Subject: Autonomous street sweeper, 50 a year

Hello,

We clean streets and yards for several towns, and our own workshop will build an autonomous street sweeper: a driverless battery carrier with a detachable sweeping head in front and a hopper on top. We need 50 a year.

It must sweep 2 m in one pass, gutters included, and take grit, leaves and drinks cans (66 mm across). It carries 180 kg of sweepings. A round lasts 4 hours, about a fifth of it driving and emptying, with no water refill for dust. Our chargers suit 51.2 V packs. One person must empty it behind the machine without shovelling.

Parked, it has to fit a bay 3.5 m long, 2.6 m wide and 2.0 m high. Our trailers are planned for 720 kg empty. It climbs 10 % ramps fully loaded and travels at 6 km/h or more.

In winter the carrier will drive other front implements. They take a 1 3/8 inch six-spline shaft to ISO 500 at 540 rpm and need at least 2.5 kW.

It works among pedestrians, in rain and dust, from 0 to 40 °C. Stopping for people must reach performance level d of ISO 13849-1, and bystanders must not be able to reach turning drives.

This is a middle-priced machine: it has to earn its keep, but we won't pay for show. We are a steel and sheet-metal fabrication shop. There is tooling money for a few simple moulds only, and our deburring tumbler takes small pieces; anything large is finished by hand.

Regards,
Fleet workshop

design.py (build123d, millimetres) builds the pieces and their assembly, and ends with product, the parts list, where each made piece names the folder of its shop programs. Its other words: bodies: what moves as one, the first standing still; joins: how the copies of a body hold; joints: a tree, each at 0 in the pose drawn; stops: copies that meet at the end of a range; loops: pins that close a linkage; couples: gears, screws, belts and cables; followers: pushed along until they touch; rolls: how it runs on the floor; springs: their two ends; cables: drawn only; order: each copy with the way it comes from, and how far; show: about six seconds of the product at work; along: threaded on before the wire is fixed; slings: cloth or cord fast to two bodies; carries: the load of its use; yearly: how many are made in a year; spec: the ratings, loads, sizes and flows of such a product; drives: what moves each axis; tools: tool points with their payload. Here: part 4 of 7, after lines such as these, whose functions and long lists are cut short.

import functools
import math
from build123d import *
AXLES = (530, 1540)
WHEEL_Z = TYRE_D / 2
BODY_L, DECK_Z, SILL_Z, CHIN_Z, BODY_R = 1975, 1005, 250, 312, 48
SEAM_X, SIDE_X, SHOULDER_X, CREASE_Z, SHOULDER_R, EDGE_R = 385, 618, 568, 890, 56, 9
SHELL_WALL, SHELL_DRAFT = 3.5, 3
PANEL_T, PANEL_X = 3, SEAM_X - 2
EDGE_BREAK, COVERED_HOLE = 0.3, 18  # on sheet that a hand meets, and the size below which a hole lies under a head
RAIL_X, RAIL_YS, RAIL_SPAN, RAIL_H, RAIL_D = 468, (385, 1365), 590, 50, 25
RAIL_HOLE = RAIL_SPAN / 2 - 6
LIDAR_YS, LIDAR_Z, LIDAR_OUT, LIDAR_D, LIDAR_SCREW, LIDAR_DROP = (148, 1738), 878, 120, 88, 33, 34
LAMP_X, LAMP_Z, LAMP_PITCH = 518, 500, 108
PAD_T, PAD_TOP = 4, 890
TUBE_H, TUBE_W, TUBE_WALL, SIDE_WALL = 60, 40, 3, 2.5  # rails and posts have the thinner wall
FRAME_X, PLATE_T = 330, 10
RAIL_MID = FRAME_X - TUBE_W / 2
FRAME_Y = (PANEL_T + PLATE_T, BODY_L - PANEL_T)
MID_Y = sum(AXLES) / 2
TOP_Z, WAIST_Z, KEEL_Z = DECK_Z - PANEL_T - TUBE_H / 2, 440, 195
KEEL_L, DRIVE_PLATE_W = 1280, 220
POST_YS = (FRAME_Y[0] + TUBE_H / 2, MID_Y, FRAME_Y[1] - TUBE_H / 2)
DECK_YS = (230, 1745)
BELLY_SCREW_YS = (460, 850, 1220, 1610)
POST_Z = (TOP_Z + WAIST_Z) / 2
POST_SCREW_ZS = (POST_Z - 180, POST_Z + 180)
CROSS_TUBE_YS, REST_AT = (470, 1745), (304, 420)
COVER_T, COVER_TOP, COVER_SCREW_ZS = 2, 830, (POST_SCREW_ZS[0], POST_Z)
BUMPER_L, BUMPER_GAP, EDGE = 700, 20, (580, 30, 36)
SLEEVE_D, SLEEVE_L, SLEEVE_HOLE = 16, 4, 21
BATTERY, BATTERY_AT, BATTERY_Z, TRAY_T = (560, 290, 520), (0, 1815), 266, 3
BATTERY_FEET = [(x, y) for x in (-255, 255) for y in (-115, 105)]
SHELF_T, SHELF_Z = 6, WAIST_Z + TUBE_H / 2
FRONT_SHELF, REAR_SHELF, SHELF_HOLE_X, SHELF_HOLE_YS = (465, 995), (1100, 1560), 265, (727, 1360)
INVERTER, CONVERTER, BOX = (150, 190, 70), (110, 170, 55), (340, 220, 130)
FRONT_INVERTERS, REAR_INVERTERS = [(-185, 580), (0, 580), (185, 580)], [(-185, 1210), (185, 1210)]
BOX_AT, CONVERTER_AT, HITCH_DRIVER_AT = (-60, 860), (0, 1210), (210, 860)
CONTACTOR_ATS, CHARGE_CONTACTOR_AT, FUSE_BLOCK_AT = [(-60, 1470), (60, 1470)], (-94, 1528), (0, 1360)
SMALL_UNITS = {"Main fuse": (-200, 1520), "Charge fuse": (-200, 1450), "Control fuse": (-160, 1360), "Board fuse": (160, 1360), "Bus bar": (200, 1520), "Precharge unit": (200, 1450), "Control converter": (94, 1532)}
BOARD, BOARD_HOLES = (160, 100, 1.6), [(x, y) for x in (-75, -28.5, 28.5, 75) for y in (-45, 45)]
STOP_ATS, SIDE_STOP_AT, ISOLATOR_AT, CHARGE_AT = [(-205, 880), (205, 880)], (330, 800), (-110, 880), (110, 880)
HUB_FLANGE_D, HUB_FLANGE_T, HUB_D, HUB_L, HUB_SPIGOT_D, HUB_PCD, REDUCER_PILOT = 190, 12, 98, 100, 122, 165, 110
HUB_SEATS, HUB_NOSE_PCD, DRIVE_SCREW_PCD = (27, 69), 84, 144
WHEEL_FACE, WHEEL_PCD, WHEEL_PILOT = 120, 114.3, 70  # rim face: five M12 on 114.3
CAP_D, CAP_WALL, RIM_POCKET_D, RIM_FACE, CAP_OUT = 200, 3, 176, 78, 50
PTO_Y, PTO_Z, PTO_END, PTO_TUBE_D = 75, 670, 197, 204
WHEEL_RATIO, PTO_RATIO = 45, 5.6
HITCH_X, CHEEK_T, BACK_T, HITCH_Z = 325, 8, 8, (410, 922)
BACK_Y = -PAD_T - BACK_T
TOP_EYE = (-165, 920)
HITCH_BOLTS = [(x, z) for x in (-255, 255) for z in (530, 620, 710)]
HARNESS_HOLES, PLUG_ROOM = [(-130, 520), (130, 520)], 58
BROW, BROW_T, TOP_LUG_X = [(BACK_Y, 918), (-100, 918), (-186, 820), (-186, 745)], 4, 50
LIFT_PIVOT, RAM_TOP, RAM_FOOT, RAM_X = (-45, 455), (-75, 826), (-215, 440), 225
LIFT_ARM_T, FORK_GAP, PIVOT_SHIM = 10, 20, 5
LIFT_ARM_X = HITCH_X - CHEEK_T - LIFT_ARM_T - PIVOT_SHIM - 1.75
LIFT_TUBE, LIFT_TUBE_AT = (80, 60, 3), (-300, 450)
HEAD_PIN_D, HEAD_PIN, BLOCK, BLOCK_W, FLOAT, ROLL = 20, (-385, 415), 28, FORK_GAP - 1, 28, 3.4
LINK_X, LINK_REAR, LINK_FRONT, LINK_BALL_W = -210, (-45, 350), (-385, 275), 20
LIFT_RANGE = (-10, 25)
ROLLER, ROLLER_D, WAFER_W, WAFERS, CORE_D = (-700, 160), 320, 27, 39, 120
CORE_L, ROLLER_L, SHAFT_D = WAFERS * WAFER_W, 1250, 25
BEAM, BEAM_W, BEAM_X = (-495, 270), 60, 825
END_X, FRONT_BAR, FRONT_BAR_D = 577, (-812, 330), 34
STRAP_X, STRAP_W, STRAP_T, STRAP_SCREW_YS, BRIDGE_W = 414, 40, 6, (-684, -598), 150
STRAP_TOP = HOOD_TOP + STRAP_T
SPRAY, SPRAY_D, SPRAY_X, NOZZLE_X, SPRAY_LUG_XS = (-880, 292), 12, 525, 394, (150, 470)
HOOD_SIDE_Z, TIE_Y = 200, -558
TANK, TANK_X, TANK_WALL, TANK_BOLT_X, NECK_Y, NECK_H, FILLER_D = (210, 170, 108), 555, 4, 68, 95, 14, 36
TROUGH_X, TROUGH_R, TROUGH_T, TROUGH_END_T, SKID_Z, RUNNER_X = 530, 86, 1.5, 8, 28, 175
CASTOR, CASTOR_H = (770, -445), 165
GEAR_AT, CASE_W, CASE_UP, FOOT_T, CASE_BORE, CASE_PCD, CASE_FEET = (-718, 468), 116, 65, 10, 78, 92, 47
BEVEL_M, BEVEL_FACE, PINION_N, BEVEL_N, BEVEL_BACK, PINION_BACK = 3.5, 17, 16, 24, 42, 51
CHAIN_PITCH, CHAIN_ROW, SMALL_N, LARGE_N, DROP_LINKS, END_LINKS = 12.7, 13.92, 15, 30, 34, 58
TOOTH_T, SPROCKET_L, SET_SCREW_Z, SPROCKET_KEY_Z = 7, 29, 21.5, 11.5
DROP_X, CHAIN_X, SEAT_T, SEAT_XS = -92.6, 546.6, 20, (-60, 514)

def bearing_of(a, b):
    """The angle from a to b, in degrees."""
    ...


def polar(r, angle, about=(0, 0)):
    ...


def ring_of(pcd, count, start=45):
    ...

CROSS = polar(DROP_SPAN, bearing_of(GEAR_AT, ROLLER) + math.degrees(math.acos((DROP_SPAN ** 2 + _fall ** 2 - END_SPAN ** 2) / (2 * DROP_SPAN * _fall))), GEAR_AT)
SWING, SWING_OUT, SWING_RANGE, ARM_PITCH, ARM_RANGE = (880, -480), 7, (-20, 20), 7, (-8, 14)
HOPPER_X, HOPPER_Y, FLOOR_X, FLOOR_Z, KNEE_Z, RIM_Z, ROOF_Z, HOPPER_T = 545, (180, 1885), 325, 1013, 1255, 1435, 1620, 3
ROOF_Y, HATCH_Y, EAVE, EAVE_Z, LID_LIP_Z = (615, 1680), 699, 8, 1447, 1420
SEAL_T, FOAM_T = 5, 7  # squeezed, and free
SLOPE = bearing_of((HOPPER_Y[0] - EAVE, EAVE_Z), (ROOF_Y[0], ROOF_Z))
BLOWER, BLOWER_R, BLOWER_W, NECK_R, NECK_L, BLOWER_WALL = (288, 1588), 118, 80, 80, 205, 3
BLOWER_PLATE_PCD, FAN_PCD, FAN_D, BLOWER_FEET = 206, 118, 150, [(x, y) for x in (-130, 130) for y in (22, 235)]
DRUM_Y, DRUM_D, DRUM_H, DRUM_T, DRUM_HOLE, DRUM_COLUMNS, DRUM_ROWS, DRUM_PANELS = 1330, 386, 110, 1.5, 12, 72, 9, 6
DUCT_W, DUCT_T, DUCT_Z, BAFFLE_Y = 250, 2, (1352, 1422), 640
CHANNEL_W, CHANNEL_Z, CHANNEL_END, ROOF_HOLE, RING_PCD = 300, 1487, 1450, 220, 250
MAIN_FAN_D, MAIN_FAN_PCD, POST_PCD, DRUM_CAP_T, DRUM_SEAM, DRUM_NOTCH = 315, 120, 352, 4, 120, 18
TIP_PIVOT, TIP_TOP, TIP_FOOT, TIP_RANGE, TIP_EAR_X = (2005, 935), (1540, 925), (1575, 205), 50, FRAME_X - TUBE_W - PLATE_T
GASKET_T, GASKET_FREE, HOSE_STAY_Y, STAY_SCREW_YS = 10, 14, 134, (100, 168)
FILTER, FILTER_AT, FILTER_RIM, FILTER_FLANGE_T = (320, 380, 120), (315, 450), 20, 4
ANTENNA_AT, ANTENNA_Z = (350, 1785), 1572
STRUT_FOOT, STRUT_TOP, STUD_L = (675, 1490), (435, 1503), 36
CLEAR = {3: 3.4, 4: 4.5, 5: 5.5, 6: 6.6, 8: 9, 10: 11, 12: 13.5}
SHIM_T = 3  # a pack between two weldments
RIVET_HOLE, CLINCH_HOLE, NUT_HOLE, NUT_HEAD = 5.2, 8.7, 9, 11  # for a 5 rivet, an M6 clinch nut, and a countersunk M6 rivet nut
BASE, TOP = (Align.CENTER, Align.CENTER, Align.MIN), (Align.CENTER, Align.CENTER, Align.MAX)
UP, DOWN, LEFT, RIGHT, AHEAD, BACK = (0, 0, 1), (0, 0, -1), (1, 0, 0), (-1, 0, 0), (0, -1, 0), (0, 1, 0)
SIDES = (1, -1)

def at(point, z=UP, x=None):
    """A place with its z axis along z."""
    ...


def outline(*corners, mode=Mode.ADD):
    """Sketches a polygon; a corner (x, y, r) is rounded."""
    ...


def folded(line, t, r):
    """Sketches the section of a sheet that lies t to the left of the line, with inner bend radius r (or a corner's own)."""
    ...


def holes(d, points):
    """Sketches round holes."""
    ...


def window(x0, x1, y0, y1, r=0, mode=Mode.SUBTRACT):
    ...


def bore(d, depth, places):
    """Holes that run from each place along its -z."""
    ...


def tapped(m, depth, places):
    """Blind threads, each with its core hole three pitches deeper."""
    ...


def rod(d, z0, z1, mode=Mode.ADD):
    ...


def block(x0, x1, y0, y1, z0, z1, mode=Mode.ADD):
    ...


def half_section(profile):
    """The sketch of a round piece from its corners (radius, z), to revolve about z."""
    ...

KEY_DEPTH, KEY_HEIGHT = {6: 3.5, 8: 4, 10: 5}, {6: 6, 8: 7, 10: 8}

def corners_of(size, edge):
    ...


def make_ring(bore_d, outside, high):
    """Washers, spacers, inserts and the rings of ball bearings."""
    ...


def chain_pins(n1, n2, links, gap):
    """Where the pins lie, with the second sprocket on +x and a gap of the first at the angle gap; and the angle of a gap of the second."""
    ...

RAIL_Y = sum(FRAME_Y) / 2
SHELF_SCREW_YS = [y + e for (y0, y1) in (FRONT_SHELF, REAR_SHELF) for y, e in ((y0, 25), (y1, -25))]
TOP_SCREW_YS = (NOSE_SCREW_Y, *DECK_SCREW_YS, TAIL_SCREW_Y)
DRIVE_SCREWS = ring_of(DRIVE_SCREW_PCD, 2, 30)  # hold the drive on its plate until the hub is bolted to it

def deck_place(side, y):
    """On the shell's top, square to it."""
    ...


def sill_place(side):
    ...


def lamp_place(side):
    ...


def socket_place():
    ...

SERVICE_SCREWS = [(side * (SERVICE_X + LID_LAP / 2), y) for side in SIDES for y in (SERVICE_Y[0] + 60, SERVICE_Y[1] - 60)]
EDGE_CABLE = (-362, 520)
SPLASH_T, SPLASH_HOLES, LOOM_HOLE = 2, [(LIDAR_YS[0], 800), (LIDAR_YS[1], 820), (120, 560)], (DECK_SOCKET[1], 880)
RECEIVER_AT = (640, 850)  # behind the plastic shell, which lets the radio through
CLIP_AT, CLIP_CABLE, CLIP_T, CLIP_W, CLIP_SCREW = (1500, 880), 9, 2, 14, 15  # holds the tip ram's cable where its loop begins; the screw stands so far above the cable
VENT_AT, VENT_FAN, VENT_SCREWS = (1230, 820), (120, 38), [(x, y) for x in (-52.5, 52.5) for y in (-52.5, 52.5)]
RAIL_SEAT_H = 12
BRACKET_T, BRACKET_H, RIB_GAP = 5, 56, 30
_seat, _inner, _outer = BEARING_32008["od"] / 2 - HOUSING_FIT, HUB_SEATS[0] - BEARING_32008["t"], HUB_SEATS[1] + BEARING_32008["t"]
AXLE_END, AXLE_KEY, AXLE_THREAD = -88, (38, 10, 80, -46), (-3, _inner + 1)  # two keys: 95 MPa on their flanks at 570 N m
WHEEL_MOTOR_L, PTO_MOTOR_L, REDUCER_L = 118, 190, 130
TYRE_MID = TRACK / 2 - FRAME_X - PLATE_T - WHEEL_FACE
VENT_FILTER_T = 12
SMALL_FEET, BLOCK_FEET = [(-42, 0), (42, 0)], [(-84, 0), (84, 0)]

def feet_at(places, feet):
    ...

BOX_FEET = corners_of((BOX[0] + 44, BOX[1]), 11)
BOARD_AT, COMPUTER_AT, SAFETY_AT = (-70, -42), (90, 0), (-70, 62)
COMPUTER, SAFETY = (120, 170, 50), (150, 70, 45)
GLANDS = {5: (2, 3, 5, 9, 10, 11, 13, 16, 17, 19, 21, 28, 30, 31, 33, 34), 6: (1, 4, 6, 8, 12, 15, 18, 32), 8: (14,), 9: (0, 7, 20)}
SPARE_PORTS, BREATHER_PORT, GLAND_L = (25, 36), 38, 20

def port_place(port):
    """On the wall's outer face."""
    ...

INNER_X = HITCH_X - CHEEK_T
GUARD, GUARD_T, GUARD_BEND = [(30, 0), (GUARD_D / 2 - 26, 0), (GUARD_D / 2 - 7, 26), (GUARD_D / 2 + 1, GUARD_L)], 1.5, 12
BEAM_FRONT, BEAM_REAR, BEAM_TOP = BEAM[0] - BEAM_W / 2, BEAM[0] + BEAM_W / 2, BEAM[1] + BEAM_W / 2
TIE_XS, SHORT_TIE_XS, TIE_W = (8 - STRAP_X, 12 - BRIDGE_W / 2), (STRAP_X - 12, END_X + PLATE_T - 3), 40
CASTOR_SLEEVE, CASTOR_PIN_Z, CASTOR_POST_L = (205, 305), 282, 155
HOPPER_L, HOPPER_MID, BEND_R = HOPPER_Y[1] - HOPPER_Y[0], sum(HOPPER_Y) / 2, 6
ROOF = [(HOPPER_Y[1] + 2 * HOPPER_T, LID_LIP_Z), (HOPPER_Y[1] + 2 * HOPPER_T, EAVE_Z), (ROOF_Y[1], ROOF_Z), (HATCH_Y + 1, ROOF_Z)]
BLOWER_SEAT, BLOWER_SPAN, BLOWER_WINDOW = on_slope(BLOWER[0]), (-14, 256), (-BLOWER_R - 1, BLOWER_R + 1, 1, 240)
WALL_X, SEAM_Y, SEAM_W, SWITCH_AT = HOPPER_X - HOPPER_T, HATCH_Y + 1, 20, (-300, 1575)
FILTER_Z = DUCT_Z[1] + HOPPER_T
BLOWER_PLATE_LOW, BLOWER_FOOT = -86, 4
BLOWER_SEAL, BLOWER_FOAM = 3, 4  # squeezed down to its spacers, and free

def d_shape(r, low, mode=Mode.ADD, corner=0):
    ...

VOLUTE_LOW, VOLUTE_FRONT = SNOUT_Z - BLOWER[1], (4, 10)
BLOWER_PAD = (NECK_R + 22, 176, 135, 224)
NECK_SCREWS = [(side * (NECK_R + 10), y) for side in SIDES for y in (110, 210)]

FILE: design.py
def volute_section(r):
    return Face(Wire([Edge.make_three_point_arc((r, 0), (0, r), (-r, 0)), *Wire.make_polygon([(-r, 0), (-r, VOLUTE_LOW), (r, VOLUTE_LOW), (r, 0)], False).edges()]))


def make_volute_front():
    with BuildPart() as wall:
        with BuildSketch():
            add(volute_section(BLOWER_R - BLOWER_WALL))
            holes(FAN_D + 2, [(0, 0)])
            holes(5, ring_of(BLOWER_PLATE_PCD, 4))
        extrude(amount=VOLUTE_FRONT[1] - VOLUTE_FRONT[0])
    return wall.part


def make_volute_back():
    """The inlet ends above the foot."""
    with BuildPart() as wall:
        with BuildSketch():
            add(volute_section(BLOWER_R - BLOWER_WALL))
            holes(FAN_D - 18, [(0, 0)])
            window(-NECK_R, NECK_R, -70, -55, mode=Mode.ADD)
        extrude(amount=BLOWER_WALL)
    return wall.part


SCROLL, SCROLL_WALL = [(81, -80), (84, -45), (88, 0), (93, 45), (99, 90), (105, 135), (111.7, 180)], 3  # radius and angle, from the tongue on


def make_scroll():
    """Lines the volute with a spiral, and bars its mouth against fingers"""
    r, low = BLOWER_R - BLOWER_WALL - 0.3, VOLUTE_LOW + 1
    with BuildPart() as scroll:
        with BuildSketch(Plane.XZ.offset(-VOLUTE_FRONT[1] - 0.3)):
            add(volute_section(r))
            window(-r, r, VOLUTE_LOW, low)
            with BuildLine():
                for k in range(0, len(SCROLL) - 1, 2):
                    ThreePointArc(*[polar(*corner) for corner in SCROLL[k:k + 3]])
                Polyline((SCROLL_WALL - r, 0), (SCROLL_WALL - r, low + 8), (r - SCROLL_WALL, low + 8), polar(SCROLL[0][0] + 5, SCROLL[0][1]), polar(*SCROLL[0]))
            make_face(mode=Mode.SUBTRACT)
            outline((r - SCROLL_WALL, low + 13, 1), (r - SCROLL_WALL, -10, 1), (94, -10, 1), (72, -56, 60), (30, -84, 1), (30, -89, 1), mode=Mode.SUBTRACT)
        extrude(amount=0.3 - DUCT_MOUTH[1])
        with Locations((0, VOLUTE_FRONT[1] + DUCT_MOUTH[1] / 2, low + 4)):
            with GridLocations(12, 1, 18, 1):
                Box(10, DUCT_MOUTH[1] - 5, 8, mode=Mode.SUBTRACT)
    return scroll.part


def up_slope(y, lift):
    """How far up the hatch the plane y lies, so high above it."""
    return (y + lift * math.sin(math.radians(SLOPE))) / math.cos(math.radians(SLOPE))


def make_blower_foot():
    """Frames the volute; its slots keep fingers out of the wheel."""
    fork = up_slope(BLOWER_W, BLOWER_SEAL + BLOWER_FOOT)
    with BuildPart() as foot:
        with BuildSketch():
            outline(*[(side * x, y, 10) for side, x, y in ((-1, BLOWER_R + 20, BLOWER_SPAN[0]), (1, BLOWER_R + 20, BLOWER_SPAN[0]), (1, BLOWER_PAD[1] + 8, BLOWER_SPAN[1]), (-1, BLOWER_PAD[1] + 8, BLOWER_SPAN[1]))])
            window(-BLOWER_R - 0.1, BLOWER_R + 0.1, up_slope(VOLUTE_FRONT[0] - 0.1, BLOWER_SEAL), fork)
            with Locations((0, fork + 66)):
                with GridLocations(1, 14, 1, 9):
                    SlotOverall(2 * (NECK_R - BLOWER_WALL), 10, mode=Mode.SUBTRACT)
            holes(CLEAR[6], BLOWER_FEET)
            holes(CLEAR[5], NECK_SCREWS)
        extrude(amount=BLOWER_FOOT)
    return foot.part


def make_blower_pad():
    inner, outer, front, rear = BLOWER_PAD
    with BuildPart() as pad:
        with BuildSketch():
            outline((inner, front, 4), (outer - 16, front, 4), (outer, rear, 4), (inner, rear, 4))
        extrude(amount=3)
    return pad.part


def neck_form(wall):
    with BuildPart(mode=Mode.PRIVATE) as form:
        with BuildSketch(Plane.XZ.offset(-BLOWER_W)):
            d_shape(NECK_R - wall, -100)
        extrude(amount=BLOWER_W + wall - NECK_L)
        fillet(form.faces().sort_by(Axis.Y)[-1].edges().filter_by_position(Axis.Z, -60, 200), 22 - wall)
    return form.part


def make_blower_neck():
    """Leads from the foot's slots to the inlet; it shares the volute's origin."""
    lift = BLOWER_SEAL + BLOWER_FOOT
    seat = Plane(Pos(0, -BLOWER[0], -BLOWER[1]) * BLOWER_SEAT * Pos(0, 0, lift))
    with BuildPart() as neck:
        add(neck_form(0))
        split(bisect_by=seat)
        with BuildSketch(seat):
            window(-NECK_R - 18, NECK_R + 18, up_slope(BLOWER_W + 1, lift + 4), up_slope(NECK_L + 10, lift), 8, Mode.ADD)
            holes(CLEAR[5], NECK_SCREWS)
        extrude(amount=4)
        add(neck_form(BLOWER_WALL), mode=Mode.SUBTRACT)
    return neck.part


def make_blower_seal():
    with BuildPart() as seal:
        with BuildSketch():
            window(-BLOWER_R - 26, BLOWER_R + 26, BLOWER_SPAN[0] - 2, BLOWER_SPAN[1] + 4, 10, Mode.ADD)
            window(*BLOWER_WINDOW[:2], 3, BLOWER_WINDOW[3], 1)
            holes(10.5, BLOWER_FEET)
        extrude(amount=BLOWER_FOAM)
    return seal.part


def make_blower_plate():
    with BuildPart() as plate:
        with BuildSketch():
            d_shape(BLOWER_R - 3, BLOWER_PLATE_LOW, corner=4)
            holes(104, [(0, 0)])
            holes(CLEAR[5], ring_of(BLOWER_PLATE_PCD, 4) + ring_of(FAN_PCD, 4))
        extrude(amount=4)
    return plate.part


def make_fan_stator():
    """Its flange lies behind the front plate at z = 0; the finned cap stands out along +z."""
    with BuildPart() as stator:
        rod(132, -10, 0)
        rod(102, 0, 10)
        rod(50, 10, 24)
        with Locations((0, 0, 15)):
            with PolarLocations(37, 12):
                Box(27, 3, 10)
        rod(76, -36, -10)
        rod(15.1, -36, -14, Mode.SUBTRACT)
        bore(5, 10, ring_of(FAN_PCD, 4))
    return stator.part


def make_fan_wheel():
    with BuildPart() as wheel:
        revolve(half_section([(0, -42), (36, -42), (44, -34), (44, -14), (FAN_D / 2, -14), (FAN_D / 2, -12), (38.4, -12), (38.4, -36.4), (7.5, -36.4), (7.5, -15), (0, -15)]), Axis.Z)
        with Locations((0, 0, -41)):
            with PolarLocations(FAN_D / 2 - 6.5, 36):
                Box(13, 1.2, 55, rotation=(0, 0, 40))
        revolve(half_section([(FAN_D / 2 - 11, -70), (FAN_D / 2, -70), (FAN_D / 2, -68), (FAN_D / 2 - 11, -68)]), Axis.Z)
    return wheel.part


DUCT_L, DUCT_MOUTH = HOPPER_L - 2 * HOPPER_T, (2 * (BLOWER_R - BLOWER_WALL), BLOWER_W - BLOWER_WALL - VOLUTE_FRONT[1])
MOUTH_Y = BLOWER[0] + VOLUTE_FRONT[1] + DUCT_MOUTH[1] / 2


def make_duct():
    """Runs from wall to wall, and so ties them"""
    with BuildPart() as duct:
        with BuildSketch(Plane.XZ):
            folded([(-DUCT_W / 2, DUCT_Z[1]), (-DUCT_W / 2, DUCT_Z[0]), (DUCT_W / 2, DUCT_Z[0]), (DUCT_W / 2, DUCT_Z[1])], DUCT_T, 3)
        extrude(amount=DUCT_L / 2, both=True)
    return duct.part


def make_duct_cover():
    with BuildPart() as cover:
        with BuildSketch():
            window(-DUCT_W / 2 - 8, DUCT_W / 2 + 8, SEAM_Y + HOPPER_T, HOPPER_Y[1] - HOPPER_T, mode=Mode.ADD)
        extrude(amount=HOPPER_T)
    return cover.part


FILTER_ATS = [(side * FILTER_AT[0], FILTER_AT[1]) for side in SIDES]
FILTER_EARS = [(side * (FILTER[0] + FILTER_RIM) / 2, 0) for side in SIDES]


def make_filter_deck():
    with BuildPart() as deck:
        with BuildSketch():
            window(-WALL_X, WALL_X, HOPPER_Y[0] + HOPPER_T, SEAM_Y + HOPPER_T, mode=Mode.ADD)
            with Locations((0, MOUTH_Y)):
                Rectangle(*DUCT_MOUTH, mode=Mode.SUBTRACT)
            with Locations(*FILTER_ATS):
                RectangleRounded(FILTER[0] + 2, FILTER[1] + 2, 4, mode=Mode.SUBTRACT)
            holes(CLINCH_HOLE, feet_at(FILTER_ATS, FILTER_EARS))
        extrude(amount=HOPPER_T)
    return deck.part


def make_filter():
    """A pleated block of 3 square metres that hangs by its gasketed flange; the pleats are drawn coarse"""
    w, l, h = FILTER
    with BuildPart() as panel:
        with BuildSketch():
            RectangleRounded(w + 2 * FILTER_RIM, l + 2 * FILTER_RIM, 8)
            holes(CLEAR[6], FILTER_EARS)
        extrude(amount=FILTER_FLANGE_T)
        with BuildSketch():
            RectangleRounded(w - 2, l, 4)
        extrude(amount=-h)
        with Locations((0, 0, FILTER_FLANGE_T)):
            with GridLocations(1, 30, 1, 12):
                Box(w - 22, 12, h - 6, align=TOP, mode=Mode.SUBTRACT)
    return panel.part


SHAKER_FEET = [(-50, 0), (50, 0)]


def make_shaker_bar():
    """Holds both filters down, and shakes their dust back into the tub."""
    with BuildPart() as bar:
        with BuildSketch():
            RectangleRounded(2 * FILTER_AT[0] + FILTER[0] + 2 * FILTER_RIM, 30, 5)
            holes(CLEAR[6], [(x, 0) for x, _ in feet_at(FILTER_ATS, FILTER_EARS)])
            holes(6, SHAKER_FEET)
        extrude(amount=8)
    return bar.part


def make_shaker():
    with BuildPart() as shaker:
        with BuildSketch():
            RectangleRounded(120, 30, 6)
            holes(CLEAR[6], SHAKER_FEET)
        extrude(amount=6)
        with Locations(at((0, 0, 26), LEFT)):
            Cylinder(23, 80)
    return shaker.part


def make_snout_seal():
    with BuildPart() as seal:
        with BuildSketch():
            Rectangle(DUCT_MOUTH[0] + 24, DUCT_MOUTH[1] + 28)
            Rectangle(*DUCT_MOUTH, mode=Mode.SUBTRACT)
        extrude(amount=FOAM_T)
    return seal.part


def make_channel():
    """Leads under the roof from the clean side to the drum"""
    x, top = CHANNEL_W / 2, ROOF_Z - HOPPER_T
    with BuildPart() as channel:
        with BuildSketch(Plane.XZ.offset(-CHANNEL_END)):
            folded([(-x, top), (-x, CHANNEL_Z), (x, CHANNEL_Z), (x, top)], 2, 3)
        extrude(amount=CHANNEL_END - SEAM_Y - HOPPER_T)
    return channel.part


def make_channel_end():
    """Stands on the duct, and props the roof against the suction."""
    x = CHANNEL_W / 2 + 4
    with BuildPart() as wall:
        with BuildSketch():
            outline((-DUCT_W / 2, FILTER_Z), (DUCT_W / 2, FILTER_Z), (x, CHANNEL_Z - 4), (x, ROOF_Z - HOPPER_T), (-x, ROOF_Z - HOPPER_T), (-x, CHANNEL_Z - 4))
        extrude(amount=HOPPER_T)
    return wall.part


BAFFLE = (220, 190)


def make_baffle():
    """Hangs under the duct and stops what the hose throws in"""
    with BuildPart() as baffle:
        with BuildSketch(Plane.YZ):
            folded([(60, 0), (0, 0), (0, -BAFFLE[1])], HOPPER_T, BEND_R)
        extrude(amount=BAFFLE[0] / 2, both=True)
    return baffle.part


def make_baffle_liner():
    with BuildPart() as liner:
        with BuildSketch():
            window(-BAFFLE[0] / 2, BAFFLE[0] / 2, -BAFFLE[1], -14, 5, Mode.ADD)
        extrude(amount=4)
    return liner.part


def drum_holes(columns):
    """Angle and height of each hole in so many columns; every second row is turned by half a pitch, and the top one leaves room for the cable."""
    step = (DRUM_H - 30) / (DRUM_ROWS - 1)
    return [((k + (1 + row % 2) / 2) * 360 / DRUM_COLUMNS, 15 + row * step) for row in range(DRUM_ROWS) for k in range(columns - row % 2) if row < DRUM_ROWS - 1 or 0 < k < columns - 1]


def make_drum():
    r, panels = DRUM_D / 2, DRUM_PANELS
    with BuildPart() as panel:
        with BuildSketch(Plane.XZ):
            window(r - DRUM_T, r, 0, DRUM_H, mode=Mode.ADD)
        revolve(axis=Axis.Z, revolution_arc=360 / panels)
        with BuildPart(mode=Mode.PRIVATE) as punch:
            with BuildSketch(Plane.YZ.offset(r - EDGE_BREAK)):
                RegularPolygon(DRUM_HOLE / 2 + 2 * EDGE_BREAK * math.sqrt(2), 4)
            extrude(amount=DRUM_T)
            chamfer(punch.faces().sort_by(Axis.X)[0].edges(), 2 * EDGE_BREAK)  # the brush breaks each hole's outer edge
            extrude(punch.faces().sort_by(Axis.X)[0], amount=2 * DRUM_T)
        add([punch.solid().moved(Rot(0, 0, a) * Pos(0, 0, z)) for a, z in drum_holes(DRUM_COLUMNS // panels)], mode=Mode.SUBTRACT, clean=False)
    notch = Solid.make_box(10, DRUM_NOTCH, DRUM_NOTCH).moved(Pos(r - 5, -DRUM_NOTCH / 2, DRUM_H - DRUM_NOTCH))
    ring = [panel.part.moved(Rot(0, 0, k * 360 / panels)) for k in range(panels)]
    skin = [f for part in (ring[0] - notch, *ring[1:-1], ring[-1] - notch) for f in part.faces() if all(abs(f.area - DRUM_T * high) > 1 for high in (DRUM_H, DRUM_H - DRUM_NOTCH))]
    with BuildPart() as drum:
        add(Solid(Shell(skin)), clean=False)
    return drum.part


DRUM_POSTS = ring_of(POST_PCD, 4, DRUM_SEAM + 45)


def make_drum_cap():
    """The fan hangs from it."""
    with BuildPart() as cap:
        with BuildSketch():
            Circle(DRUM_D / 2 + 3)
            holes(CLEAR[6], DRUM_POSTS + ring_of(MAIN_FAN_PCD, 4))
        extrude(amount=DRUM_CAP_T)
    return cap.part


def make_drum_post():
    """Stands in a hole in the roof, which places it."""
    with BuildPart() as post:
        rod(16, -HOPPER_T, DRUM_H)
        tapped(6, 16, [(0, 0, DRUM_H)])
    return post.part


def make_drum_grommet():
    """Slid down into the notch; the origin is on the drum's top edge."""
    half = DRUM_NOTCH / 2
    with BuildPart() as grommet:
        block(-5, 3, -half - 2.5, half + 2.5, -DRUM_NOTCH - 2.5, 0)
        block(-DRUM_T - 0.4, 0, -half - 3, half + 3, -DRUM_NOTCH - 3, 0, Mode.SUBTRACT)
        block(-DRUM_T - 0.4, 0, -half, half, -DRUM_NOTCH, 0)
        bore(12.2, 8, [at((3, 0, -half), LEFT)])
    return grommet.part


def make_main_fan_motor():
    """Its flange lies under the drum's cap, at z = 0."""
    with BuildPart() as stator:
        rod(150, -15, 0)
        rod(100, -58, -15)
        rod(17.1, -58, -20, Mode.SUBTRACT)
        bore(6, 15, ring_of(MAIN_FAN_PCD, 4))
    return stator.part


def make_main_fan_wheel():
    """Seven backward-curved blades round the motor's outer rotor."""
    r = MAIN_FAN_D / 2
    with BuildPart() as wheel:
        revolve(half_section([(0, -64), (57, -64, 10), (57, -21), (r, -21), (r, -19), (50.4, -19), (50.4, -58.4), (8.5, -58.4), (8.5, -21), (0, -21)]), Axis.Z)
        with BuildSketch(Plane.XY.offset(-21)):
            with PolarLocations(0, 7):
                SlotArc(Edge.make_three_point_arc(polar(100, 0), polar(128, -25), polar(r - 2, -42)), 2)
        extrude(amount=-45)
        with BuildSketch(Plane.XZ):
            folded([(r, -66), (102, -66), (102, -92)], 2, 14)
        revolve(axis=Axis.Z)
    return wheel.part


def make_inlet_ring():
    """Its mouth stands 22 above the roof, and keeps the rain there out."""
    with BuildPart() as ring:
        revolve(half_section([(RING_PCD / 2 + 10, 0), (RING_PCD / 2 + 10, 3), (99, 3, 12), (99, 22), (97.5, 22), (97.5, 0, 13)]), Axis.Z)
        bore(CLEAR[6], 3, [(*p, 3) for p in ring_of(RING_PCD, 4)])
    return ring.part


def make_drum_ring():
    return make_ring(DRUM_D + 0.6, DRUM_D + 26, HOPPER_T)


ROOF_FALL = bearing_of(ROOF[2], ROOF[1])


def make_antenna_shelf():
    """Stands level on the roof's rear slope, where the antenna sees the sky."""
    fall, rear = math.radians(ROOF_FALL), ANTENNA_AT[1] + 46
    foot = [(y, ROOF_Z + (y - ROOF_Y[1]) * math.tan(fall) + HOPPER_T / math.cos(fall)) for y in (rear + 22, rear)]
    with BuildPart() as shelf:
        with BuildSketch(Plane.YZ):
            folded([*foot, (rear, ANTENNA_Z), (ROOF_Y[1] + (ANTENNA_Z - HOPPER_T - ROOF_Z) / math.tan(fall), ANTENNA_Z)], HOPPER_T, HOPPER_T)
        extrude(amount=42, both=True)
        bore(20.5, HOPPER_T, [(0, ANTENNA_AT[1], ANTENNA_Z)])
    return shelf.part


STUD_FOOT = 50  # spreads the gas spring's moment over the wall
STUD = [(0, 0), (STUD_FOOT / 2, 0), (STUD_FOOT / 2, 4), (13, 4), (11, 6), (11, STUD_L - 1), (10, STUD_L), (0, STUD_L)]


def make_strut_stud():
    with BuildPart() as stud:
        revolve(half_section(STUD), Axis.Z)
        tapped(6, 14, [(0, 0, STUD_L)])
    return stud.part


def make_strut_ear():
    """Stands on the filter deck, against the bulkhead."""
    y, z = STRUT_FOOT
    with BuildPart() as ear:
        with BuildSketch():
            outline((y - 45, FILTER_Z), (SEAM_Y, FILTER_Z), (SEAM_Y, z + 30), (y - 16, z + 16, 12))
            holes(6, [STRUT_FOOT])
        extrude(amount=PLATE_T)
    return ear.part


def strut_eye():
    with BuildSketch(Plane.YZ) as eye:
        outline((-8, -8, 7), (8, -8, 7), (8, 21), (-8, 21))
        holes(8.1, [(0, 0)])
    return eye.sketch


def make_strut_tube():
    with BuildPart() as tube:
        extrude(strut_eye(), 5.5, both=True)
        rod(18, 20, 212)
        rod(8.1, 26, 212, Mode.SUBTRACT)
    return tube.part


def make_strut_rod():
    with BuildPart() as ram:
        extrude(strut_eye(), 5.5, both=True)
        rod(8, 20, 207)
    return ram.part


# ================================================================ putting it together
PLACES, BODIES = {}, {"frame": []}
JOINS, JOINTS, STOPS, LOOPS, COUPLES, FOLLOWERS, DRIVES, SPRINGS = ([] for _ in range(8))
HANDS = {1: "left", -1: "right"}
FAR = 2600
LEVEL = {"float.turn": 0, "brush pressure": 0}  # on a level road, with a new roller
FLOATING, HANGING = {**LEVEL, "float.slide": 0}, {**LEVEL, "float.slide": -FLOAT}  # the head runs on its castors, or the blocks carry it
WITH_LOCK_NUT = ("Cap screw M8x50", "Button screw M5x16", "Shoulder screw 16", "Shoulder screw 20")  # all other screws are bought coated with thread lock
NYLON_PATCH = ", nylon patch"  # DIN 267-28, in its place on screws that touch ABS or PC, which thread lock cracks


def xyz(vector):
    return [round(v, 4) for v in vector]


def point(place, *local):
    return xyz((place * Pos(*local)).position if local else place.position)


def turned(place, way=UP):
    return tuple(xyz((place * Pos(way)).position - place.position))


def upright(x, t=0, side=1):
    """For a plate sketched in (y, z) that stands from x to x + t on that side."""
    return at((x if side > 0 else -x - t, 0, 0), LEFT, BACK)


def across(y, x=0, z=0):
    """For a plate sketched in (x, z) whose back is at y."""
    return at((x, y, z), AHEAD, LEFT)


def on_shaft(x, centre, angle, way=LEFT):
    """On a shaft that lies across the robot, with its key toward angle."""
    return at((x, *centre), way, (0, *polar(1, angle)))


FLIP, OPPOSITE = Rot(180, 0, 0), (Location(), Rot(0, 0, 180))


class Bench:
    """Where pieces are put together in order; places and ways are given in the bench's own frame."""

    def __init__(self, body, frame=Location()):
        self.body, self.frame, self.steps = body, frame, []

    def lay(self, piece, place=Location(), body=None, **joins):
        piece += ", thread lock" * ((" screw " in piece or " bolt " in piece) and not piece.startswith(WITH_LOCK_NUT) and not piece.endswith(NYLON_PATCH))
        PLACES.setdefault(piece, []).append(self.frame * place)
        copy = f"{piece}-{len(PLACES[piece])}"
        BODIES.setdefault(body or self.body, []).append(copy)
        for kind, others in joins.items():
            JOINS.extend([copy, other, kind] for other in ([others] if isinstance(others, str) else others))
        return copy

    def put(self, copies, way=UP, far=FAR, **words):
        """The way is a direction, or a list of moves from the place outward."""
        if not self.steps or words:
            self.steps.append({"put": copies, **words})
        elif isinstance(way, list):
            self.steps.append({"put": copies, "path": [turned(self.frame, move) for move in way]})
        else:
            self.steps.append({"put": copies, "from": turned(self.frame, tuple(Vector(way).normalized())), "travel": far})
        return copies

    def fit(self, piece, place=Location(), way=UP, far=FAR, body=None, **joins):
        return self.put([self.lay(piece, place, body, **joins)], way, far)[0]

    def drive(self, piece, places, far=None, then=(), body=None, **joins):
        """Screws, nuts, rivets and pins, which all come along their own +z."""
        copies, way = [self.lay(piece, place, body, **joins) for place in places], Vector(turned(places[0]))
        return self.put(copies, [tuple(way * far), *then] if then else tuple(way), far or FAR)

    def take(self, name, bench, way=UP, far=FAR):
        self.steps.append({"group": name, "steps": bench.steps})
        first = len(self.steps) == 1
        self.put(["@" + name], way, far)
        if first:
            self.steps[-1] = {"put": ["@" + name]}


def hinge(name, on, moves, place, way=UP, **words):
    JOINTS.append({"name": name, "type": "hinge", "on": on, "moves": moves, "at": point(place), "axis": turned(place, way), **words})


def slide(name, on, moves, place, way, **words):
    JOINTS.append({"name": name, "type": "slide", "on": on, "moves": moves, "at": point(place), "axis": turned(place, way), **words})


def at_each(points, z=0):
    return [Pos(x, y, z) for x, y in points]


# ---------------------------------------------------------------- carrier
def weld_frame():
    jig, rails = Bench("frame"), {}
    lengthwise, crosswise = (lambda x, y, z: at((x, y, z), AHEAD, LEFT)), (lambda y, z: at((0, y, z), LEFT, BACK))
    for side in SIDES:
        ladder, x, out = Bench("frame"), side * RAIL_MID, (side, 0, 0)
        waist = ladder.fit("Waist rail", lengthwise(x, RAIL_Y, WAIST_Z))
        posts = [ladder.fit(piece, Pos(x, y, POST_Z) * Rot(0, 90 - 90 * side, 0), weld=waist) for piece, y in zip(("Post", "Post", "Rear post"), POST_YS)]
        top = ladder.fit("Top rail", lengthwise(x, RAIL_Y, TOP_Z), weld=posts)
        stub = ladder.fit("Stub post", Pos(x, MID_Y, (WAIST_Z + KEEL_Z) / 2), DOWN, weld=waist)
        keel = ladder.fit("Keel rail", lengthwise(x, MID_Y, KEEL_Z), DOWN, weld=stub)
        for y in AXLES:
            ladder.fit("Drive plate", upright(FRAME_X, PLATE_T, side) * Pos(y, WHEEL_Z), out, weld=[waist, keel])
        for y in (y + end * RAIL_HOLE for y in RAIL_YS for end in SIDES):
            under = deck_place(side, y) * Pos(0, 0, -SHELL_WALL - 2.5)
            ladder.fit("Large washer M10", under, weld=ladder.fit("Rail stay", under * Pos(0, 0, -PLATE_T), out, weld=top))
        ladder.fit("Sill stay", sill_place(side) * Pos(0, 0, -SHELL_WALL - PLATE_T), out, weld=stub)
        for y in LIDAR_YS:
            ladder.fit("Lidar stay", at((side * (SIDE_X - SHELL_WALL), y, LIDAR_Z - LIDAR_DROP), UP, out), out, weld=top)
        ladder.fit("Tip ear", upright(TIP_EAR_X, PLATE_T, side), (-side, 0, 0), weld=posts[-1])
        ladder.fit("Rail plug", across(FRAME_Y[1], x, WAIST_Z), BACK, weld=waist)
        jig.take(f"{HANDS[side]} frame side", ladder, out)
        rails[side] = (top, waist, keel, posts)
    tops, waists, keels, posts = zip(*rails.values())
    for end, y in zip(SIDES, CROSS_TUBE_YS):
        jig.fit("Cross tube", crosswise(y, TOP_Z), weld=tops)
        low = jig.fit("Cross tube", crosswise(MID_Y - end * (KEEL_L - TUBE_W) / 2, KEEL_Z), DOWN, weld=keels)
    for side in SIDES:
        jig.fit("Keel lug", upright(FORK_GAP / 2, PLATE_T, side), weld=low)
    front = jig.fit("Cross tube", crosswise(FRAME_Y[0] + TUBE_W / 2, WAIST_Z), AHEAD, weld=waists)
    jig.fit("Cross tube", crosswise(BATTERY_AT[1] - BATTERY[1] / 2 - TUBE_W / 2 - 5, WAIST_Z), BACK, weld=waists)
    jig.fit("Battery tray", Pos(*BATTERY_AT), BACK, weld=waists)
    bulkhead = jig.fit("Bulkhead", across(FRAME_Y[0]), AHEAD, weld=[front, posts[0][0], posts[1][0]])
    jig.fit("PTO plate", PTO * Pos(0, 0, -PLATE_T), BACK, weld=jig.fit("PTO tube", PTO, BACK, weld=bulkhead))
    for side, (top, waist, keel, row) in rails.items():
        x, out = side * RAIL_MID, (side, 0, 0)
        jig.drive("Rivet nut M6", [Pos(x, y, TOP_Z + TUBE_H / 2) for y in TOP_SCREW_YS + STAY_SCREW_YS * (side < 0)], crimp=top)
        jig.drive("Rivet nut M6", [Pos(x, y, SHELF_Z) for y in SHELF_SCREW_YS], 30, [(side * 900, 0, 0)], crimp=waist)
        jig.drive("Rivet nut M6", [at((x, y, KEEL_Z - TUBE_H / 2), DOWN) for y in BELLY_SCREW_YS], crimp=keel)
        for tube, y in zip(row, POST_YS):
            jig.drive("Rivet nut M6", [at((side * FRAME_X, y, z), out) for z in POST_SCREW_ZS], crimp=tube)
        jig.drive("Rivet nut M6", [at((x, FRAME_Y[1], z), BACK) for z in (*POST_SCREW_ZS, POST_Z)], crimp=row[-1])
    return jig


HUBS = {f"{row} {HANDS[side]} wheel": at((side * (FRAME_X + PLATE_T), y, WHEEL_Z), (side, 0, 0), (0, side, 0)) for row, y in zip(("front", "rear"), AXLES) for side in SIDES}
PTO = at((0, PTO_Y, PTO_Z), AHEAD, LEFT)


def drive_unit(bench, name, kind, hub, length, ratio, way, **rating):
    """Reducer, motor, brake and encoder, as their maker joins them."""
    flange = hub * Pos(0, 0, -PLATE_T)
    motor, brake = flange * Pos(0, 0, -REDUCER_L), 44 * rating["brake"]
    parts = [bench.lay(f"{kind} reducer", flange), bench.lay(f"{kind} reducer output", flange, name), bench.lay(f"{kind} motor", motor), bench.lay(f"{kind} motor rotor", motor, f"{name} rotor"),
             bench.lay(f"{kind} encoder", motor * Pos(0, 0, -length - brake))]
    bench.put(parts + [bench.lay("Wheel brake", motor * Pos(0, 0, -length))] if brake else parts, way)
    bench.drive("Cap screw M6x20", [hub * p for p in at_each(DRIVE_SCREWS)])
    forward = turned(hub, UP if hub.position.X > 0 else DOWN)
    hinge(name, "frame", name, Pos(hub.position), forward, **({} if rating["brake"] else {"after": {"lift": 0, **FLOATING}}))
    hinge(f"{name} rotor", "frame", f"{name} rotor", Pos(motor.position), forward)
    COUPLES.append({"follows": f"{name} rotor", "drive": name, "ratio": ratio, "between": [parts[3], parts[1]], "unit": True})
    DRIVES.append({"joint": name, "by": parts[2:4], **rating})


def taper_bearing(bench, size, place, body, way, seat=None):
    cup, cone = bench.put([bench.lay(f"Bearing {size} cup", place, **({"press": seat} if seat else {})), bench.lay(f"Bearing {size} cone", place, body)], way)
    return cup, cone


def hub_cartridge(bench, name, hub, shaft):
    press = Bench("frame", hub)
    carrier = press.fit("Hub carrier")
    cones = [taper_bearing(press, 32008, place, name, way, carrier)[1] for place, way in ((Pos(0, 0, HUB_SEATS[1]), UP), (Pos(0, 0, HUB_SEATS[0]) * FLIP, DOWN))]
    press.fit("Hub seal", Pos(0, 0, HUB_L - 9), press=carrier)
    spindle = press.fit(shaft, body=name, press=cones)
    press.fit("Shaft nut", Pos(0, 0, _inner - 9), DOWN, body=name)
    for turn in OPPOSITE:
        keyed(press, spindle, turn, *AXLE_KEY, name)
    bench.take(f"{name} hub", press, turned(hub))
    bench.drive("Cap screw M10x35", [hub * p for p in at_each(ring_of(HUB_PCD, 4), HUB_FLANGE_T)])


def bolt_down(bench, piece, spot, feet, z=SHELF_Z + SHELF_T, lock=""):
    copy = bench.fit(piece, Pos(*spot, z))
    bench.drive("Cap screw M6x12" + lock, at_each(feet_at([spot], feet), z + 6))
    return copy


def wire_shelves(bench):
    front, rear, box = Bench("frame"), Bench("frame"), Bench("frame", Pos(*BOX_AT, SHELF_Z + SHELF_T))
    box.fit("Control box")
    for piece, ports in {**{f"Gland {d}": ports for d, ports in GLANDS.items()}, "Blanking plug": SPARE_PORTS, "Box breather": [BREATHER_PORT]}.items():
        for wall in {port // 10 % 2 for port in ports}:
            box.drive(piece, [port_place(port) for port in ports if port // 10 % 2 == wall])
    box.fit("Output board", Pos(*BOARD_AT, 14))
    box.drive("Cap screw M3x8", at_each(feet_at([BOARD_AT], BOARD_HOLES), 14 + BOARD[2]))
    bolt_down(box, "Computer", COMPUTER_AT, corners_of(COMPUTER, 9), 14)
    bolt_down(box, "Safety controller", SAFETY_AT, corners_of(SAFETY, 9), 14, NYLON_PATCH)
    box.fit("Control box lid", Pos(0, 0, BOX[2]))
    box.drive("Cap screw M5x12", at_each(corners_of(BOX, 9), BOX[2] + 4))
    for shelf_bench, name, spots in ((front, "Front shelf", FRONT_INVERTERS), (rear, "Rear shelf", REAR_INVERTERS)):
        shelf_bench.fit(name, Pos(0, 0, SHELF_Z))
        for spot in spots:
            bolt_down(shelf_bench, "Inverter", spot, corners_of(INVERTER, 9))
    front.take("control box", box)
    front.drive("Cap screw M6x12", at_each(feet_at([BOX_AT], BOX_FEET), SHELF_Z + SHELF_T + 6))
    bolt_down(front, "Hitch driver", HITCH_DRIVER_AT, corners_of(CONVERTER, 9))
    bolt_down(rear, "Converter", CONVERTER_AT, corners_of(CONVERTER, 9))
    bolt_down(rear, "Fuse block", FUSE_BLOCK_AT, BLOCK_FEET)
    for piece, spot in [("Contactor", spot) for spot in (*CONTACTOR_ATS, CHARGE_CONTACTOR_AT)] + list(SMALL_UNITS.items()):
        bolt_down(rear, piece, spot, SMALL_FEET)
    bench.take("front shelf", front, LEFT)
    bench.take("rear shelf", rear, LEFT)
    for side in SIDES:
        bench.drive("Button screw M6x20", [Pos(side * RAIL_MID, y, SHELF_Z + SHELF_T) for y in SHELF_SCREW_YS], 30, [(side * 900, 0, 0)])
    bench.drive("Grommet 35x6", [Pos(side * SHELF_HOLE_X, y, SHELF_Z + SHELF_T) for side in SIDES for y in SHELF_HOLE_YS])

def fit_shell(bench, side):
    out, trim, proud = (side, 0, 0), Bench("frame"), SLEEVE_L - SHELL_WALL
    trim.fit(f"{HANDS[side].title()} shell")
    if side < 0:
        for piece, nut, place in (("Deck socket", "Panel nut M40", socket_place()), ("Stop button", "Panel nut M22", at((-SIDE_X, *SIDE_STOP_AT), RIGHT))):
            trim.drive(piece, [place])
            trim.drive(nut, [place * Pos(0, 0, -SHELL_WALL) * FLIP], 55, [(600, 0, 0)])
    trim.fit("Lamp bezel", lamp_place(side), AHEAD)
    lamps = [lamp_place(side) * Pos(0, end * LAMP_PITCH / 2) for end in SIDES]
    trim.drive("Lamp", [p * Pos(0, 0, 3) for p in lamps])
    trim.drive("Panel nut M20", [p * Pos(0, 0, -SHELL_WALL) * FLIP for p in lamps], 30, [(-side * 600, 0, 0)])
    bench.take(f"{HANDS[side]} shell", trim, out)
    bench.drive("Large washer M8", [sill_place(side)])
    bench.drive("Button screw M8x16" + NYLON_PATCH, [sill_place(side) * Pos(0, 0, 2)])
    for y in RAIL_YS:
        rail, feet = Bench("frame", deck_place(side, y) * Pos(0, 0, proud) * Rot(0, 0, 90)), [deck_place(side, y + end * RAIL_HOLE) for end in SIDES]
        bench.drive("Shell sleeve", [foot * Pos(0, 0, -SHELL_WALL) for foot in feet])
        bar = rail.fit("Rail bar", at((0, 0, RAIL_H), LEFT, UP))
        for end in SIDES:
            rail.fit("Rail leg", at((end * RAIL_SPAN / 2, 0, 0), (-end, 0, 1), (end, 0, 1)), (end, 0, 0), weld=bar)
        bench.take(f"{HANDS[side]} rail at {y}", rail)
        bench.drive("Cap screw M8x30", [foot * Pos(0, 0, proud + RAIL_SEAT_H) for foot in feet])
    for y in LIDAR_YS:
        scanner = Bench("frame", at((side * (SIDE_X + proud), y, LIDAR_Z), UP, out))
        bench.drive("Shell sleeve", [scanner.frame * at((-SLEEVE_L, s * LIDAR_SCREW, -LIDAR_DROP), LEFT) for s in SIDES])
        bracket = scanner.fit("Lidar bracket")
        scanner.put([scanner.lay("Lidar rib", across(y0), weld=bracket) for y0 in (-RIB_GAP / 2, RIB_GAP / 2 + BRACKET_T)], (1, 0, -1))
        scanner.put([scanner.lay("Lidar", Pos(LIDAR_OUT, 0, 0)), scanner.lay("Lidar window", Pos(LIDAR_OUT, 0, 18))])
        scanner.drive("Cap screw M6x16", [at((LIDAR_OUT, s * LIDAR_SCREW, -BRACKET_T), DOWN) for s in SIDES])
        bench.take(f"{HANDS[side]} lidar at {y}", scanner, out)
        bench.drive("Button screw M6x16", [scanner.frame * at((BRACKET_T, s * LIDAR_SCREW, -LIDAR_DROP), LEFT) for s in SIDES])


def build_carrier(line):
    line.take("frame", weld_frame())
    for name, hub in HUBS.items():
        inward, toward_middle = -hub.position.X / (FRAME_X + PLATE_T), math.copysign(250, MID_Y - hub.position.Y)
        drive_unit(line, name, "Wheel", hub, WHEEL_MOTOR_L, WHEEL_RATIO, [(inward * 6, 0, 0), (0, toward_middle, 0), (inward * 70, 0, 0), (0, 0, 1200)], rated=190, peak=570, speed=390, brake=True)
        hub_cartridge(line, name, hub, "Axle")
    line.drive("Head socket", [at((x, FRAME_Y[0], z), BACK) for x, z in HARNESS_HOLES], 90, [(0, 0, 1200)])
    line.drive("Panel nut M40", [across(PANEL_T, x, z) for x, z in HARNESS_HOLES])
    wire_shelves(line)
    drive_unit(line, "PTO", "PTO", PTO, PTO_MOTOR_L, PTO_RATIO, [(0, 70, 0), (900, 0, 0)], rated=52, peak=98, speed=3210, brake=False)
    hub_cartridge(line, "PTO", PTO, "PTO shaft")
    line.fit("Battery", Pos(*BATTERY_AT, BATTERY_Z), BACK)
    line.drive("Hex bolt M10x20", [p * FLIP for p in at_each(feet_at([BATTERY_AT], BATTERY_FEET), BATTERY_Z - TRAY_T)])
    for side in SIDES:
        line.fit("Splash panel", upright(FRAME_X, 2, side), AHEAD)
        line.drive("Button screw M6x16", [at((side * (FRAME_X + 2), y, z), (side, 0, 0)) for y in POST_YS for z in POST_SCREW_ZS])
        line.drive("Grommet 20x2", [at((side * (FRAME_X + 2), *spot), (side, 0, 0)) for spot in SPLASH_HOLES])
        line.drive("Grommet 35x2", [at((side * (FRAME_X + 2), *LOOM_HOLE), (side, 0, 0))])
        if side > 0:
            line.fit("Vent fan", at((FRAME_X, *VENT_AT), RIGHT), [(-60, 0, 0), (0, 0, 900)])
            line.drive("Button screw M5x10", [at((FRAME_X + 2, *p), LEFT) for p in feet_at([VENT_AT], VENT_SCREWS)])
            line.fit("Vent filter", at((FRAME_X - VENT_FAN[1], *VENT_AT), RIGHT), [(-60, 0, 0), (0, 0, 900)])
            line.drive("Cap screw M5x20", [at((FRAME_X - VENT_FAN[1] - VENT_FILTER_T, *p), RIGHT) for p in feet_at([VENT_AT], VENT_SCREWS)], 60, [(0, 0, 900)])
            line.drive("Stop receiver", [at((FRAME_X + 2, *RECEIVER_AT), LEFT)])
            line.drive("Panel nut M22", [at((FRAME_X, *RECEIVER_AT), RIGHT)], 60, [(0, 0, 900)])
            clip = at((FRAME_X, *CLIP_AT), RIGHT, AHEAD)
            line.drive("Button screw M5x16", [clip * Pos(0, CLIP_SCREW, -2) * FLIP])
            line.drive("Cable clip", [clip], 70, [(0, 0, 900)])
            line.drive("Lock nut M5", [clip * Pos(0, CLIP_SCREW, 2 * CLIP_T)], 60, [(0, 0, 900)])
        fit_shell(line, side)
    tail = Bench("frame")
    tail.fit("Tail panel")
    for piece, nut, spots in (("Stop button", "Panel nut M22", STOP_ATS), ("Isolator", "Panel nut M40", [ISOLATOR_AT]), ("Charging socket", "Panel nut M40", [CHARGE_AT])):
        tail.drive(piece, [at((x, BODY_L, z), BACK) for x, z in spots])
        tail.drive(nut, [at((x, BODY_L - PANEL_T, z), AHEAD) for x, z in spots])
    line.take("tail", tail, BACK)
    line.drive("Button screw M6x16", [at((side * RAIL_MID, BODY_L, POST_SCREW_ZS[1]), BACK) for side in SIDES])
    cover, bumper_y = FRAME_Y[1] + COVER_T, FRAME_Y[1] + BUMPER_GAP
    line.fit("Battery cover", across(cover), BACK)
    line.drive("Button screw M6x16", [at((side * RAIL_MID, cover, z), BACK) for side in SIDES for z in COVER_SCREW_ZS])
    line.drive("Grommet 20x2", [at((EDGE_CABLE[0], cover, EDGE_CABLE[1]), BACK)])
    line.drive("Bumper spacer", [at((side * RAIL_MID, FRAME_Y[1], WAIST_Z), BACK) for side in SIDES])
    bumper = line.fit("Bumper", at((0, bumper_y + TUBE_H / 2, WAIST_Z), LEFT, BACK), BACK)
    line.drive("Cap screw M12x40", [at((side * RAIL_MID, bumper_y + TUBE_WALL, WAIST_Z), BACK) for side in SIDES])
    line.fit("Contact edge", at((0, bumper_y + TUBE_H, WAIST_Z), LEFT, BACK), BACK, glue=bumper)
    line.fit("Nose panel", way=AHEAD)
    top = Bench("frame")
    deck = top.fit("Deck panel", Pos(0, 0, DECK_Z - PANEL_T))
    top.drive("Clinch nut M6", [p * FLIP for p in at_each(SERVICE_SCREWS, DECK_Z - PANEL_T)], press=deck)
    line.take("deck", top)
    line.fit("Service lid", Pos(0, 0, DECK_Z))
    line.drive("Button screw M6x12", at_each(SERVICE_SCREWS, DECK_Z + 1.5))
    line.fit("Well seal", Pos(0, 0, DECK_Z), glue=deck)
    line.drive("Rest pad", [Pos(side * REST_AT[0], REST_AT[1], DECK_Z) for side in SIDES], glue=deck)
    line.drive("Deck strip", [Pos(0, y, DECK_Z) for y in DECK_YS], glue=deck)
    line.drive("Button screw M6x16", [Pos(side * RAIL_MID, y, DECK_Z) for side in SIDES for y in TOP_SCREW_YS])
    for name, hub in HUBS.items():
        wheel = Bench(name, hub * Pos(0, 0, WHEEL_FACE))
        line.put([wheel.lay("Rim"), wheel.lay("Tyre", Pos(0, 0, TYRE_MID))], turned(hub))
        line.drive("Hex bolt M12x20", [wheel.frame * p for p in at_each(ring_of(WHEEL_PCD, 5, 0), 8)], body=name)
        line.drive("Hub cap", [wheel.frame * Pos(0, 0, RIM_FACE)], body=name, snap=f"Rim-{len(PLACES['Rim'])}")


# ---------------------------------------------------------------- hitch
FORK_XS = (RAM_X - FORK_GAP / 2 - PLATE_T, RAM_X + FORK_GAP / 2)
PIVOT_EAR_X = HITCH_X - 40


def pin_joint(bench, screw, nut, place, grip, body=None, nut_path=()):
    """A shoulder screw and its lock nut."""
    pin = bench.drive(screw, [place], body=body)[0]
    bench.drive(nut, [place * Pos(0, 0, -grip) * FLIP], 30 if nut_path else None, nut_path, body=body)
    return pin


def ram_place(side, eye):
    return at((side * RAM_X, *eye), (0, RAM_TOP[0] - RAM_FOOT[0], RAM_TOP[1] - RAM_FOOT[1]), (-side, 0, 0))


def build_hitch(line):
    box, lift, lugs = Bench("frame"), Bench("lift"), []
    back = box.fit("Hitch back", across(-PAD_T))
    for side in SIDES:
        for x in FORK_XS:
            box.fit("Ram ear", upright(x, PLATE_T, side), AHEAD, weld=back)
        box.fit("Pivot ear", upright(PIVOT_EAR_X, PLATE_T, side), AHEAD, weld=back)
    box.fit("Link ear", upright(LINK_X - LINK_BALL_W / 2 - PLATE_T), AHEAD, weld=back)
    brow = box.fit("Brow", way=AHEAD, weld=back)
    for side in SIDES:
        box.fit("Cheek", upright(INNER_X, CHEEK_T, side), (side, 0, 0), weld=[back, brow])
        lugs.append(box.fit("Top lug", upright(TOP_LUG_X, PLATE_T, side), AHEAD, weld=brow))
    for side, lug in zip(SIDES, lugs):
        box.drive("Short bush 20", [at((side * (TOP_LUG_X + PLATE_T), *TOP_EYE), (side, 0, 0))], press=lug)
    line.fit("Hitch pad", across(0), AHEAD)
    line.take("hitch", box, AHEAD)
    line.drive("Hex bolt M10x25", [across(BACK_Y, x, z) for x, z in HITCH_BOLTS])
    tube = lift.fit("Lift tube", at((0, *LIFT_TUBE_AT), LEFT, BACK))
    for side in SIDES:
        out, ram = (side, 0, 0), f"{HANDS[side]} ram"
        for x in FORK_XS:
            lift.fit("Coupler", upright(x, PLATE_T, side), out, weld=tube)
        arm = lift.fit("Lift arm", upright(LIFT_ARM_X, LIFT_ARM_T, side), out, weld=tube)
        lift.drive("Short bush 20", [at((side * (LIFT_ARM_X + LIFT_ARM_T), *LIFT_PIVOT), out)], press=arm)
        top, foot = ram_place(side, RAM_TOP), ram_place(side, RAM_FOOT)
        pair = line.put([line.lay("Ram", top, ram), line.lay("Ram rod", foot, f"{ram} rod")], turned(top, DOWN))
        pin_joint(line, "Shoulder screw 16x120", "Lock nut M12", at((side * HITCH_X, *RAM_TOP), out), HITCH_X - FORK_XS[0], nut_path=[(0, 0, 25), (-side * 80, 0, 0), (0, 40, 0), (0, 0, -900)])
        hinge(f"{ram} swing", "frame", ram, Pos(top.position), LEFT)
        slide(ram, ram, f"{ram} rod", foot, DOWN, holds_by=pair)
        LOOPS.append({"between": [f"{ram} rod", "lift"], "at": point(foot), "axis": LEFT})
    line.fit("PTO guard", PTO * Pos(0, 0, HUB_L), AHEAD)
    line.drive("Cap screw M5x10", [PTO * p for p in at_each(ring_of(HUB_NOSE_PCD, 4), HUB_L + GUARD_T)])
    line.take("lift arms", lift, AHEAD)
    for side in SIDES:
        out = (side, 0, 0)
        for x in (PIVOT_EAR_X + PLATE_T, INNER_X - PIVOT_SHIM):  # stacked to leave 0.5 of play between the two weldments
            line.fit("Shim pack 20", at((side * x, *LIFT_PIVOT), out), DOWN)
        pin_joint(line, "Shoulder screw 20x40", "Lock nut M16", at((side * HITCH_X, *LIFT_PIVOT), out), HITCH_X - PIVOT_EAR_X, nut_path=[(0, 0, -900)])
        line.drive("Shoulder screw 16x40", [at((side * FORK_XS[0], *RAM_FOOT), (-side, 0, 0))], 75, [(0, 0, -900)], body="lift")
        line.drive("Lock nut M12", [at((side * (FORK_XS[1] + PLATE_T), *RAM_FOOT), out)], 22, [(0, 0, -900)], body="lift")
    hinge("lift", "frame", "lift", Pos(0, *LIFT_PIVOT), RIGHT, range=LIFT_RANGE, after=HANGING)  # the rams' own ends of stroke bound it
    DRIVES.append({"joint": "lift", "by": ["Ram-1", "Ram rod-1"], "rated": 1700, "peak": 1700, "speed": 7, "brake": True})


# ---------------------------------------------------------------- brush head
OUTPUT_TURN = 180 / BEVEL_N  # a gap of the bevel wheel faces the pinion's tooth
DROP_WAY, END_WAY = bearing_of(GEAR_AT, CROSS), bearing_of(CROSS, ROLLER)
DROP_PINS, _gap = chain_pins(SMALL_N, SMALL_N, DROP_LINKS, OUTPUT_TURN - DROP_WAY)
CROSS_TURN = 78 + (_gap + DROP_WAY - 78) % (360 / SMALL_N)  # keys up
END_PINS, _gap = chain_pins(SMALL_N, LARGE_N, END_LINKS, CROSS_TURN - END_WAY)
ROLLER_TURN = _gap + END_WAY
CASE = Pos(0, *GEAR_AT)
CHAINS = {}


def weld_head():
    jig = Bench("head")
    beam = jig.fit("Beam", at((0, *BEAM), LEFT, BACK))
    bar = Bench("head")
    front = bar.fit("Front bar", at((0, *FRONT_BAR), LEFT))
    lugs = [bar.fit("Spray lug", upright(x, STRAP_T, side), (side, 0, 0), weld=front) for side in SIDES for x in SPRAY_LUG_XS]
    bar.fit("Spray bar", Pos(0, *SPRAY), DOWN, weld=lugs)
    ends = [jig.fit("End plate", upright(END_X, PLATE_T, side), AHEAD, weld=beam) for side in SIDES]
    jig.take("front bar", bar, AHEAD)
    JOINS.extend([front, end, "weld"] for end in ends)
    straps = [jig.fit(piece, Pos(x, 0, 0), weld=[beam, front]) for piece, x in (("Strap", STRAP_X), ("Bridge", 0), ("Strap", -STRAP_X))]
    cover = jig.fit("Shaft cover", at((sum(SEAT_XS) / 2, CROSS[0] + 2, STRAP_TOP + TUBE_H / 2), LEFT, BACK), weld=straps[:2])
    jig.fit("Tie", at((sum(TIE_XS) / 2, TIE_Y, STRAP_TOP + TIE_W / 2), LEFT), weld=straps[1:])
    tie = jig.fit("Short tie", at((sum(SHORT_TIE_XS) / 2, TIE_Y, STRAP_TOP + TIE_W / 2), LEFT), weld=[straps[0], ends[0]])
    seats = [jig.fit("Bearing arm", SEATS[0], weld=[cover, tie, front]), jig.fit("Bearing plate", SEATS[1], weld=[cover, straps[1]])]
    jig.fit("Shaft rest", way=BACK, weld=beam)
    for side in SIDES:
        jig.fit("Castor sleeve", Pos(side * CASTOR[0], CASTOR[1], CASTOR_SLEEVE[0]), BACK, weld=beam)
        jig.fit("Trough lug", upright(TROUGH_X + TROUGH_END_T + SHIM_T, PLATE_T, side), DOWN, weld=beam)
        jig.fit("Tower", upright(RAM_X - PLATE_T / 2, PLATE_T, side), weld=beam)
        for z, way in ((BEAM_TOP, UP), (BEAM_TOP - BEAM_W - PLATE_T, DOWN)):
            jig.fit("Fork plate", at((side * SWING[0], SWING[1], z + PLATE_T * (side < 0)), (0, 0, side), (side, 0, 0)), way, weld=beam)
    jig.drive("Rivet nut M6", [Pos(side * TANK_X + e, BEAM[0], BEAM_TOP) for side in SIDES for e in (-TANK_BOLT_X, TANK_BOLT_X)], crimp=beam)
    return jig, seats


SEATS = [at((SEAT_XS[1], *CROSS), LEFT, BACK), at((SEAT_XS[0], *CROSS), RIGHT, AHEAD)]


def keyed(bench, shaft, frame, d, width, length, z, body, then=None):
    way = [turned(frame, (6, 0, 0)), then] if then else turned(frame, LEFT)
    return bench.fit(f"Key {width}x{length}", frame * Pos(d / 2 - KEY_DEPTH[width], 0, z), way, body=body, press=shaft)


def sprocket(bench, teeth, place, body, d=SHAFT_D, key=8):
    wheel = bench.drive(f"Sprocket {teeth}", [place], body=body)[0]
    bench.drive("Set screw M6x8", [place * at((d / 2 - KEY_DEPTH[key] + KEY_HEIGHT[key] + 8, 0, SET_SCREW_Z), LEFT)], 12, [tuple(turned(place, (0, 0, 900)))], body=body)
    return wheel
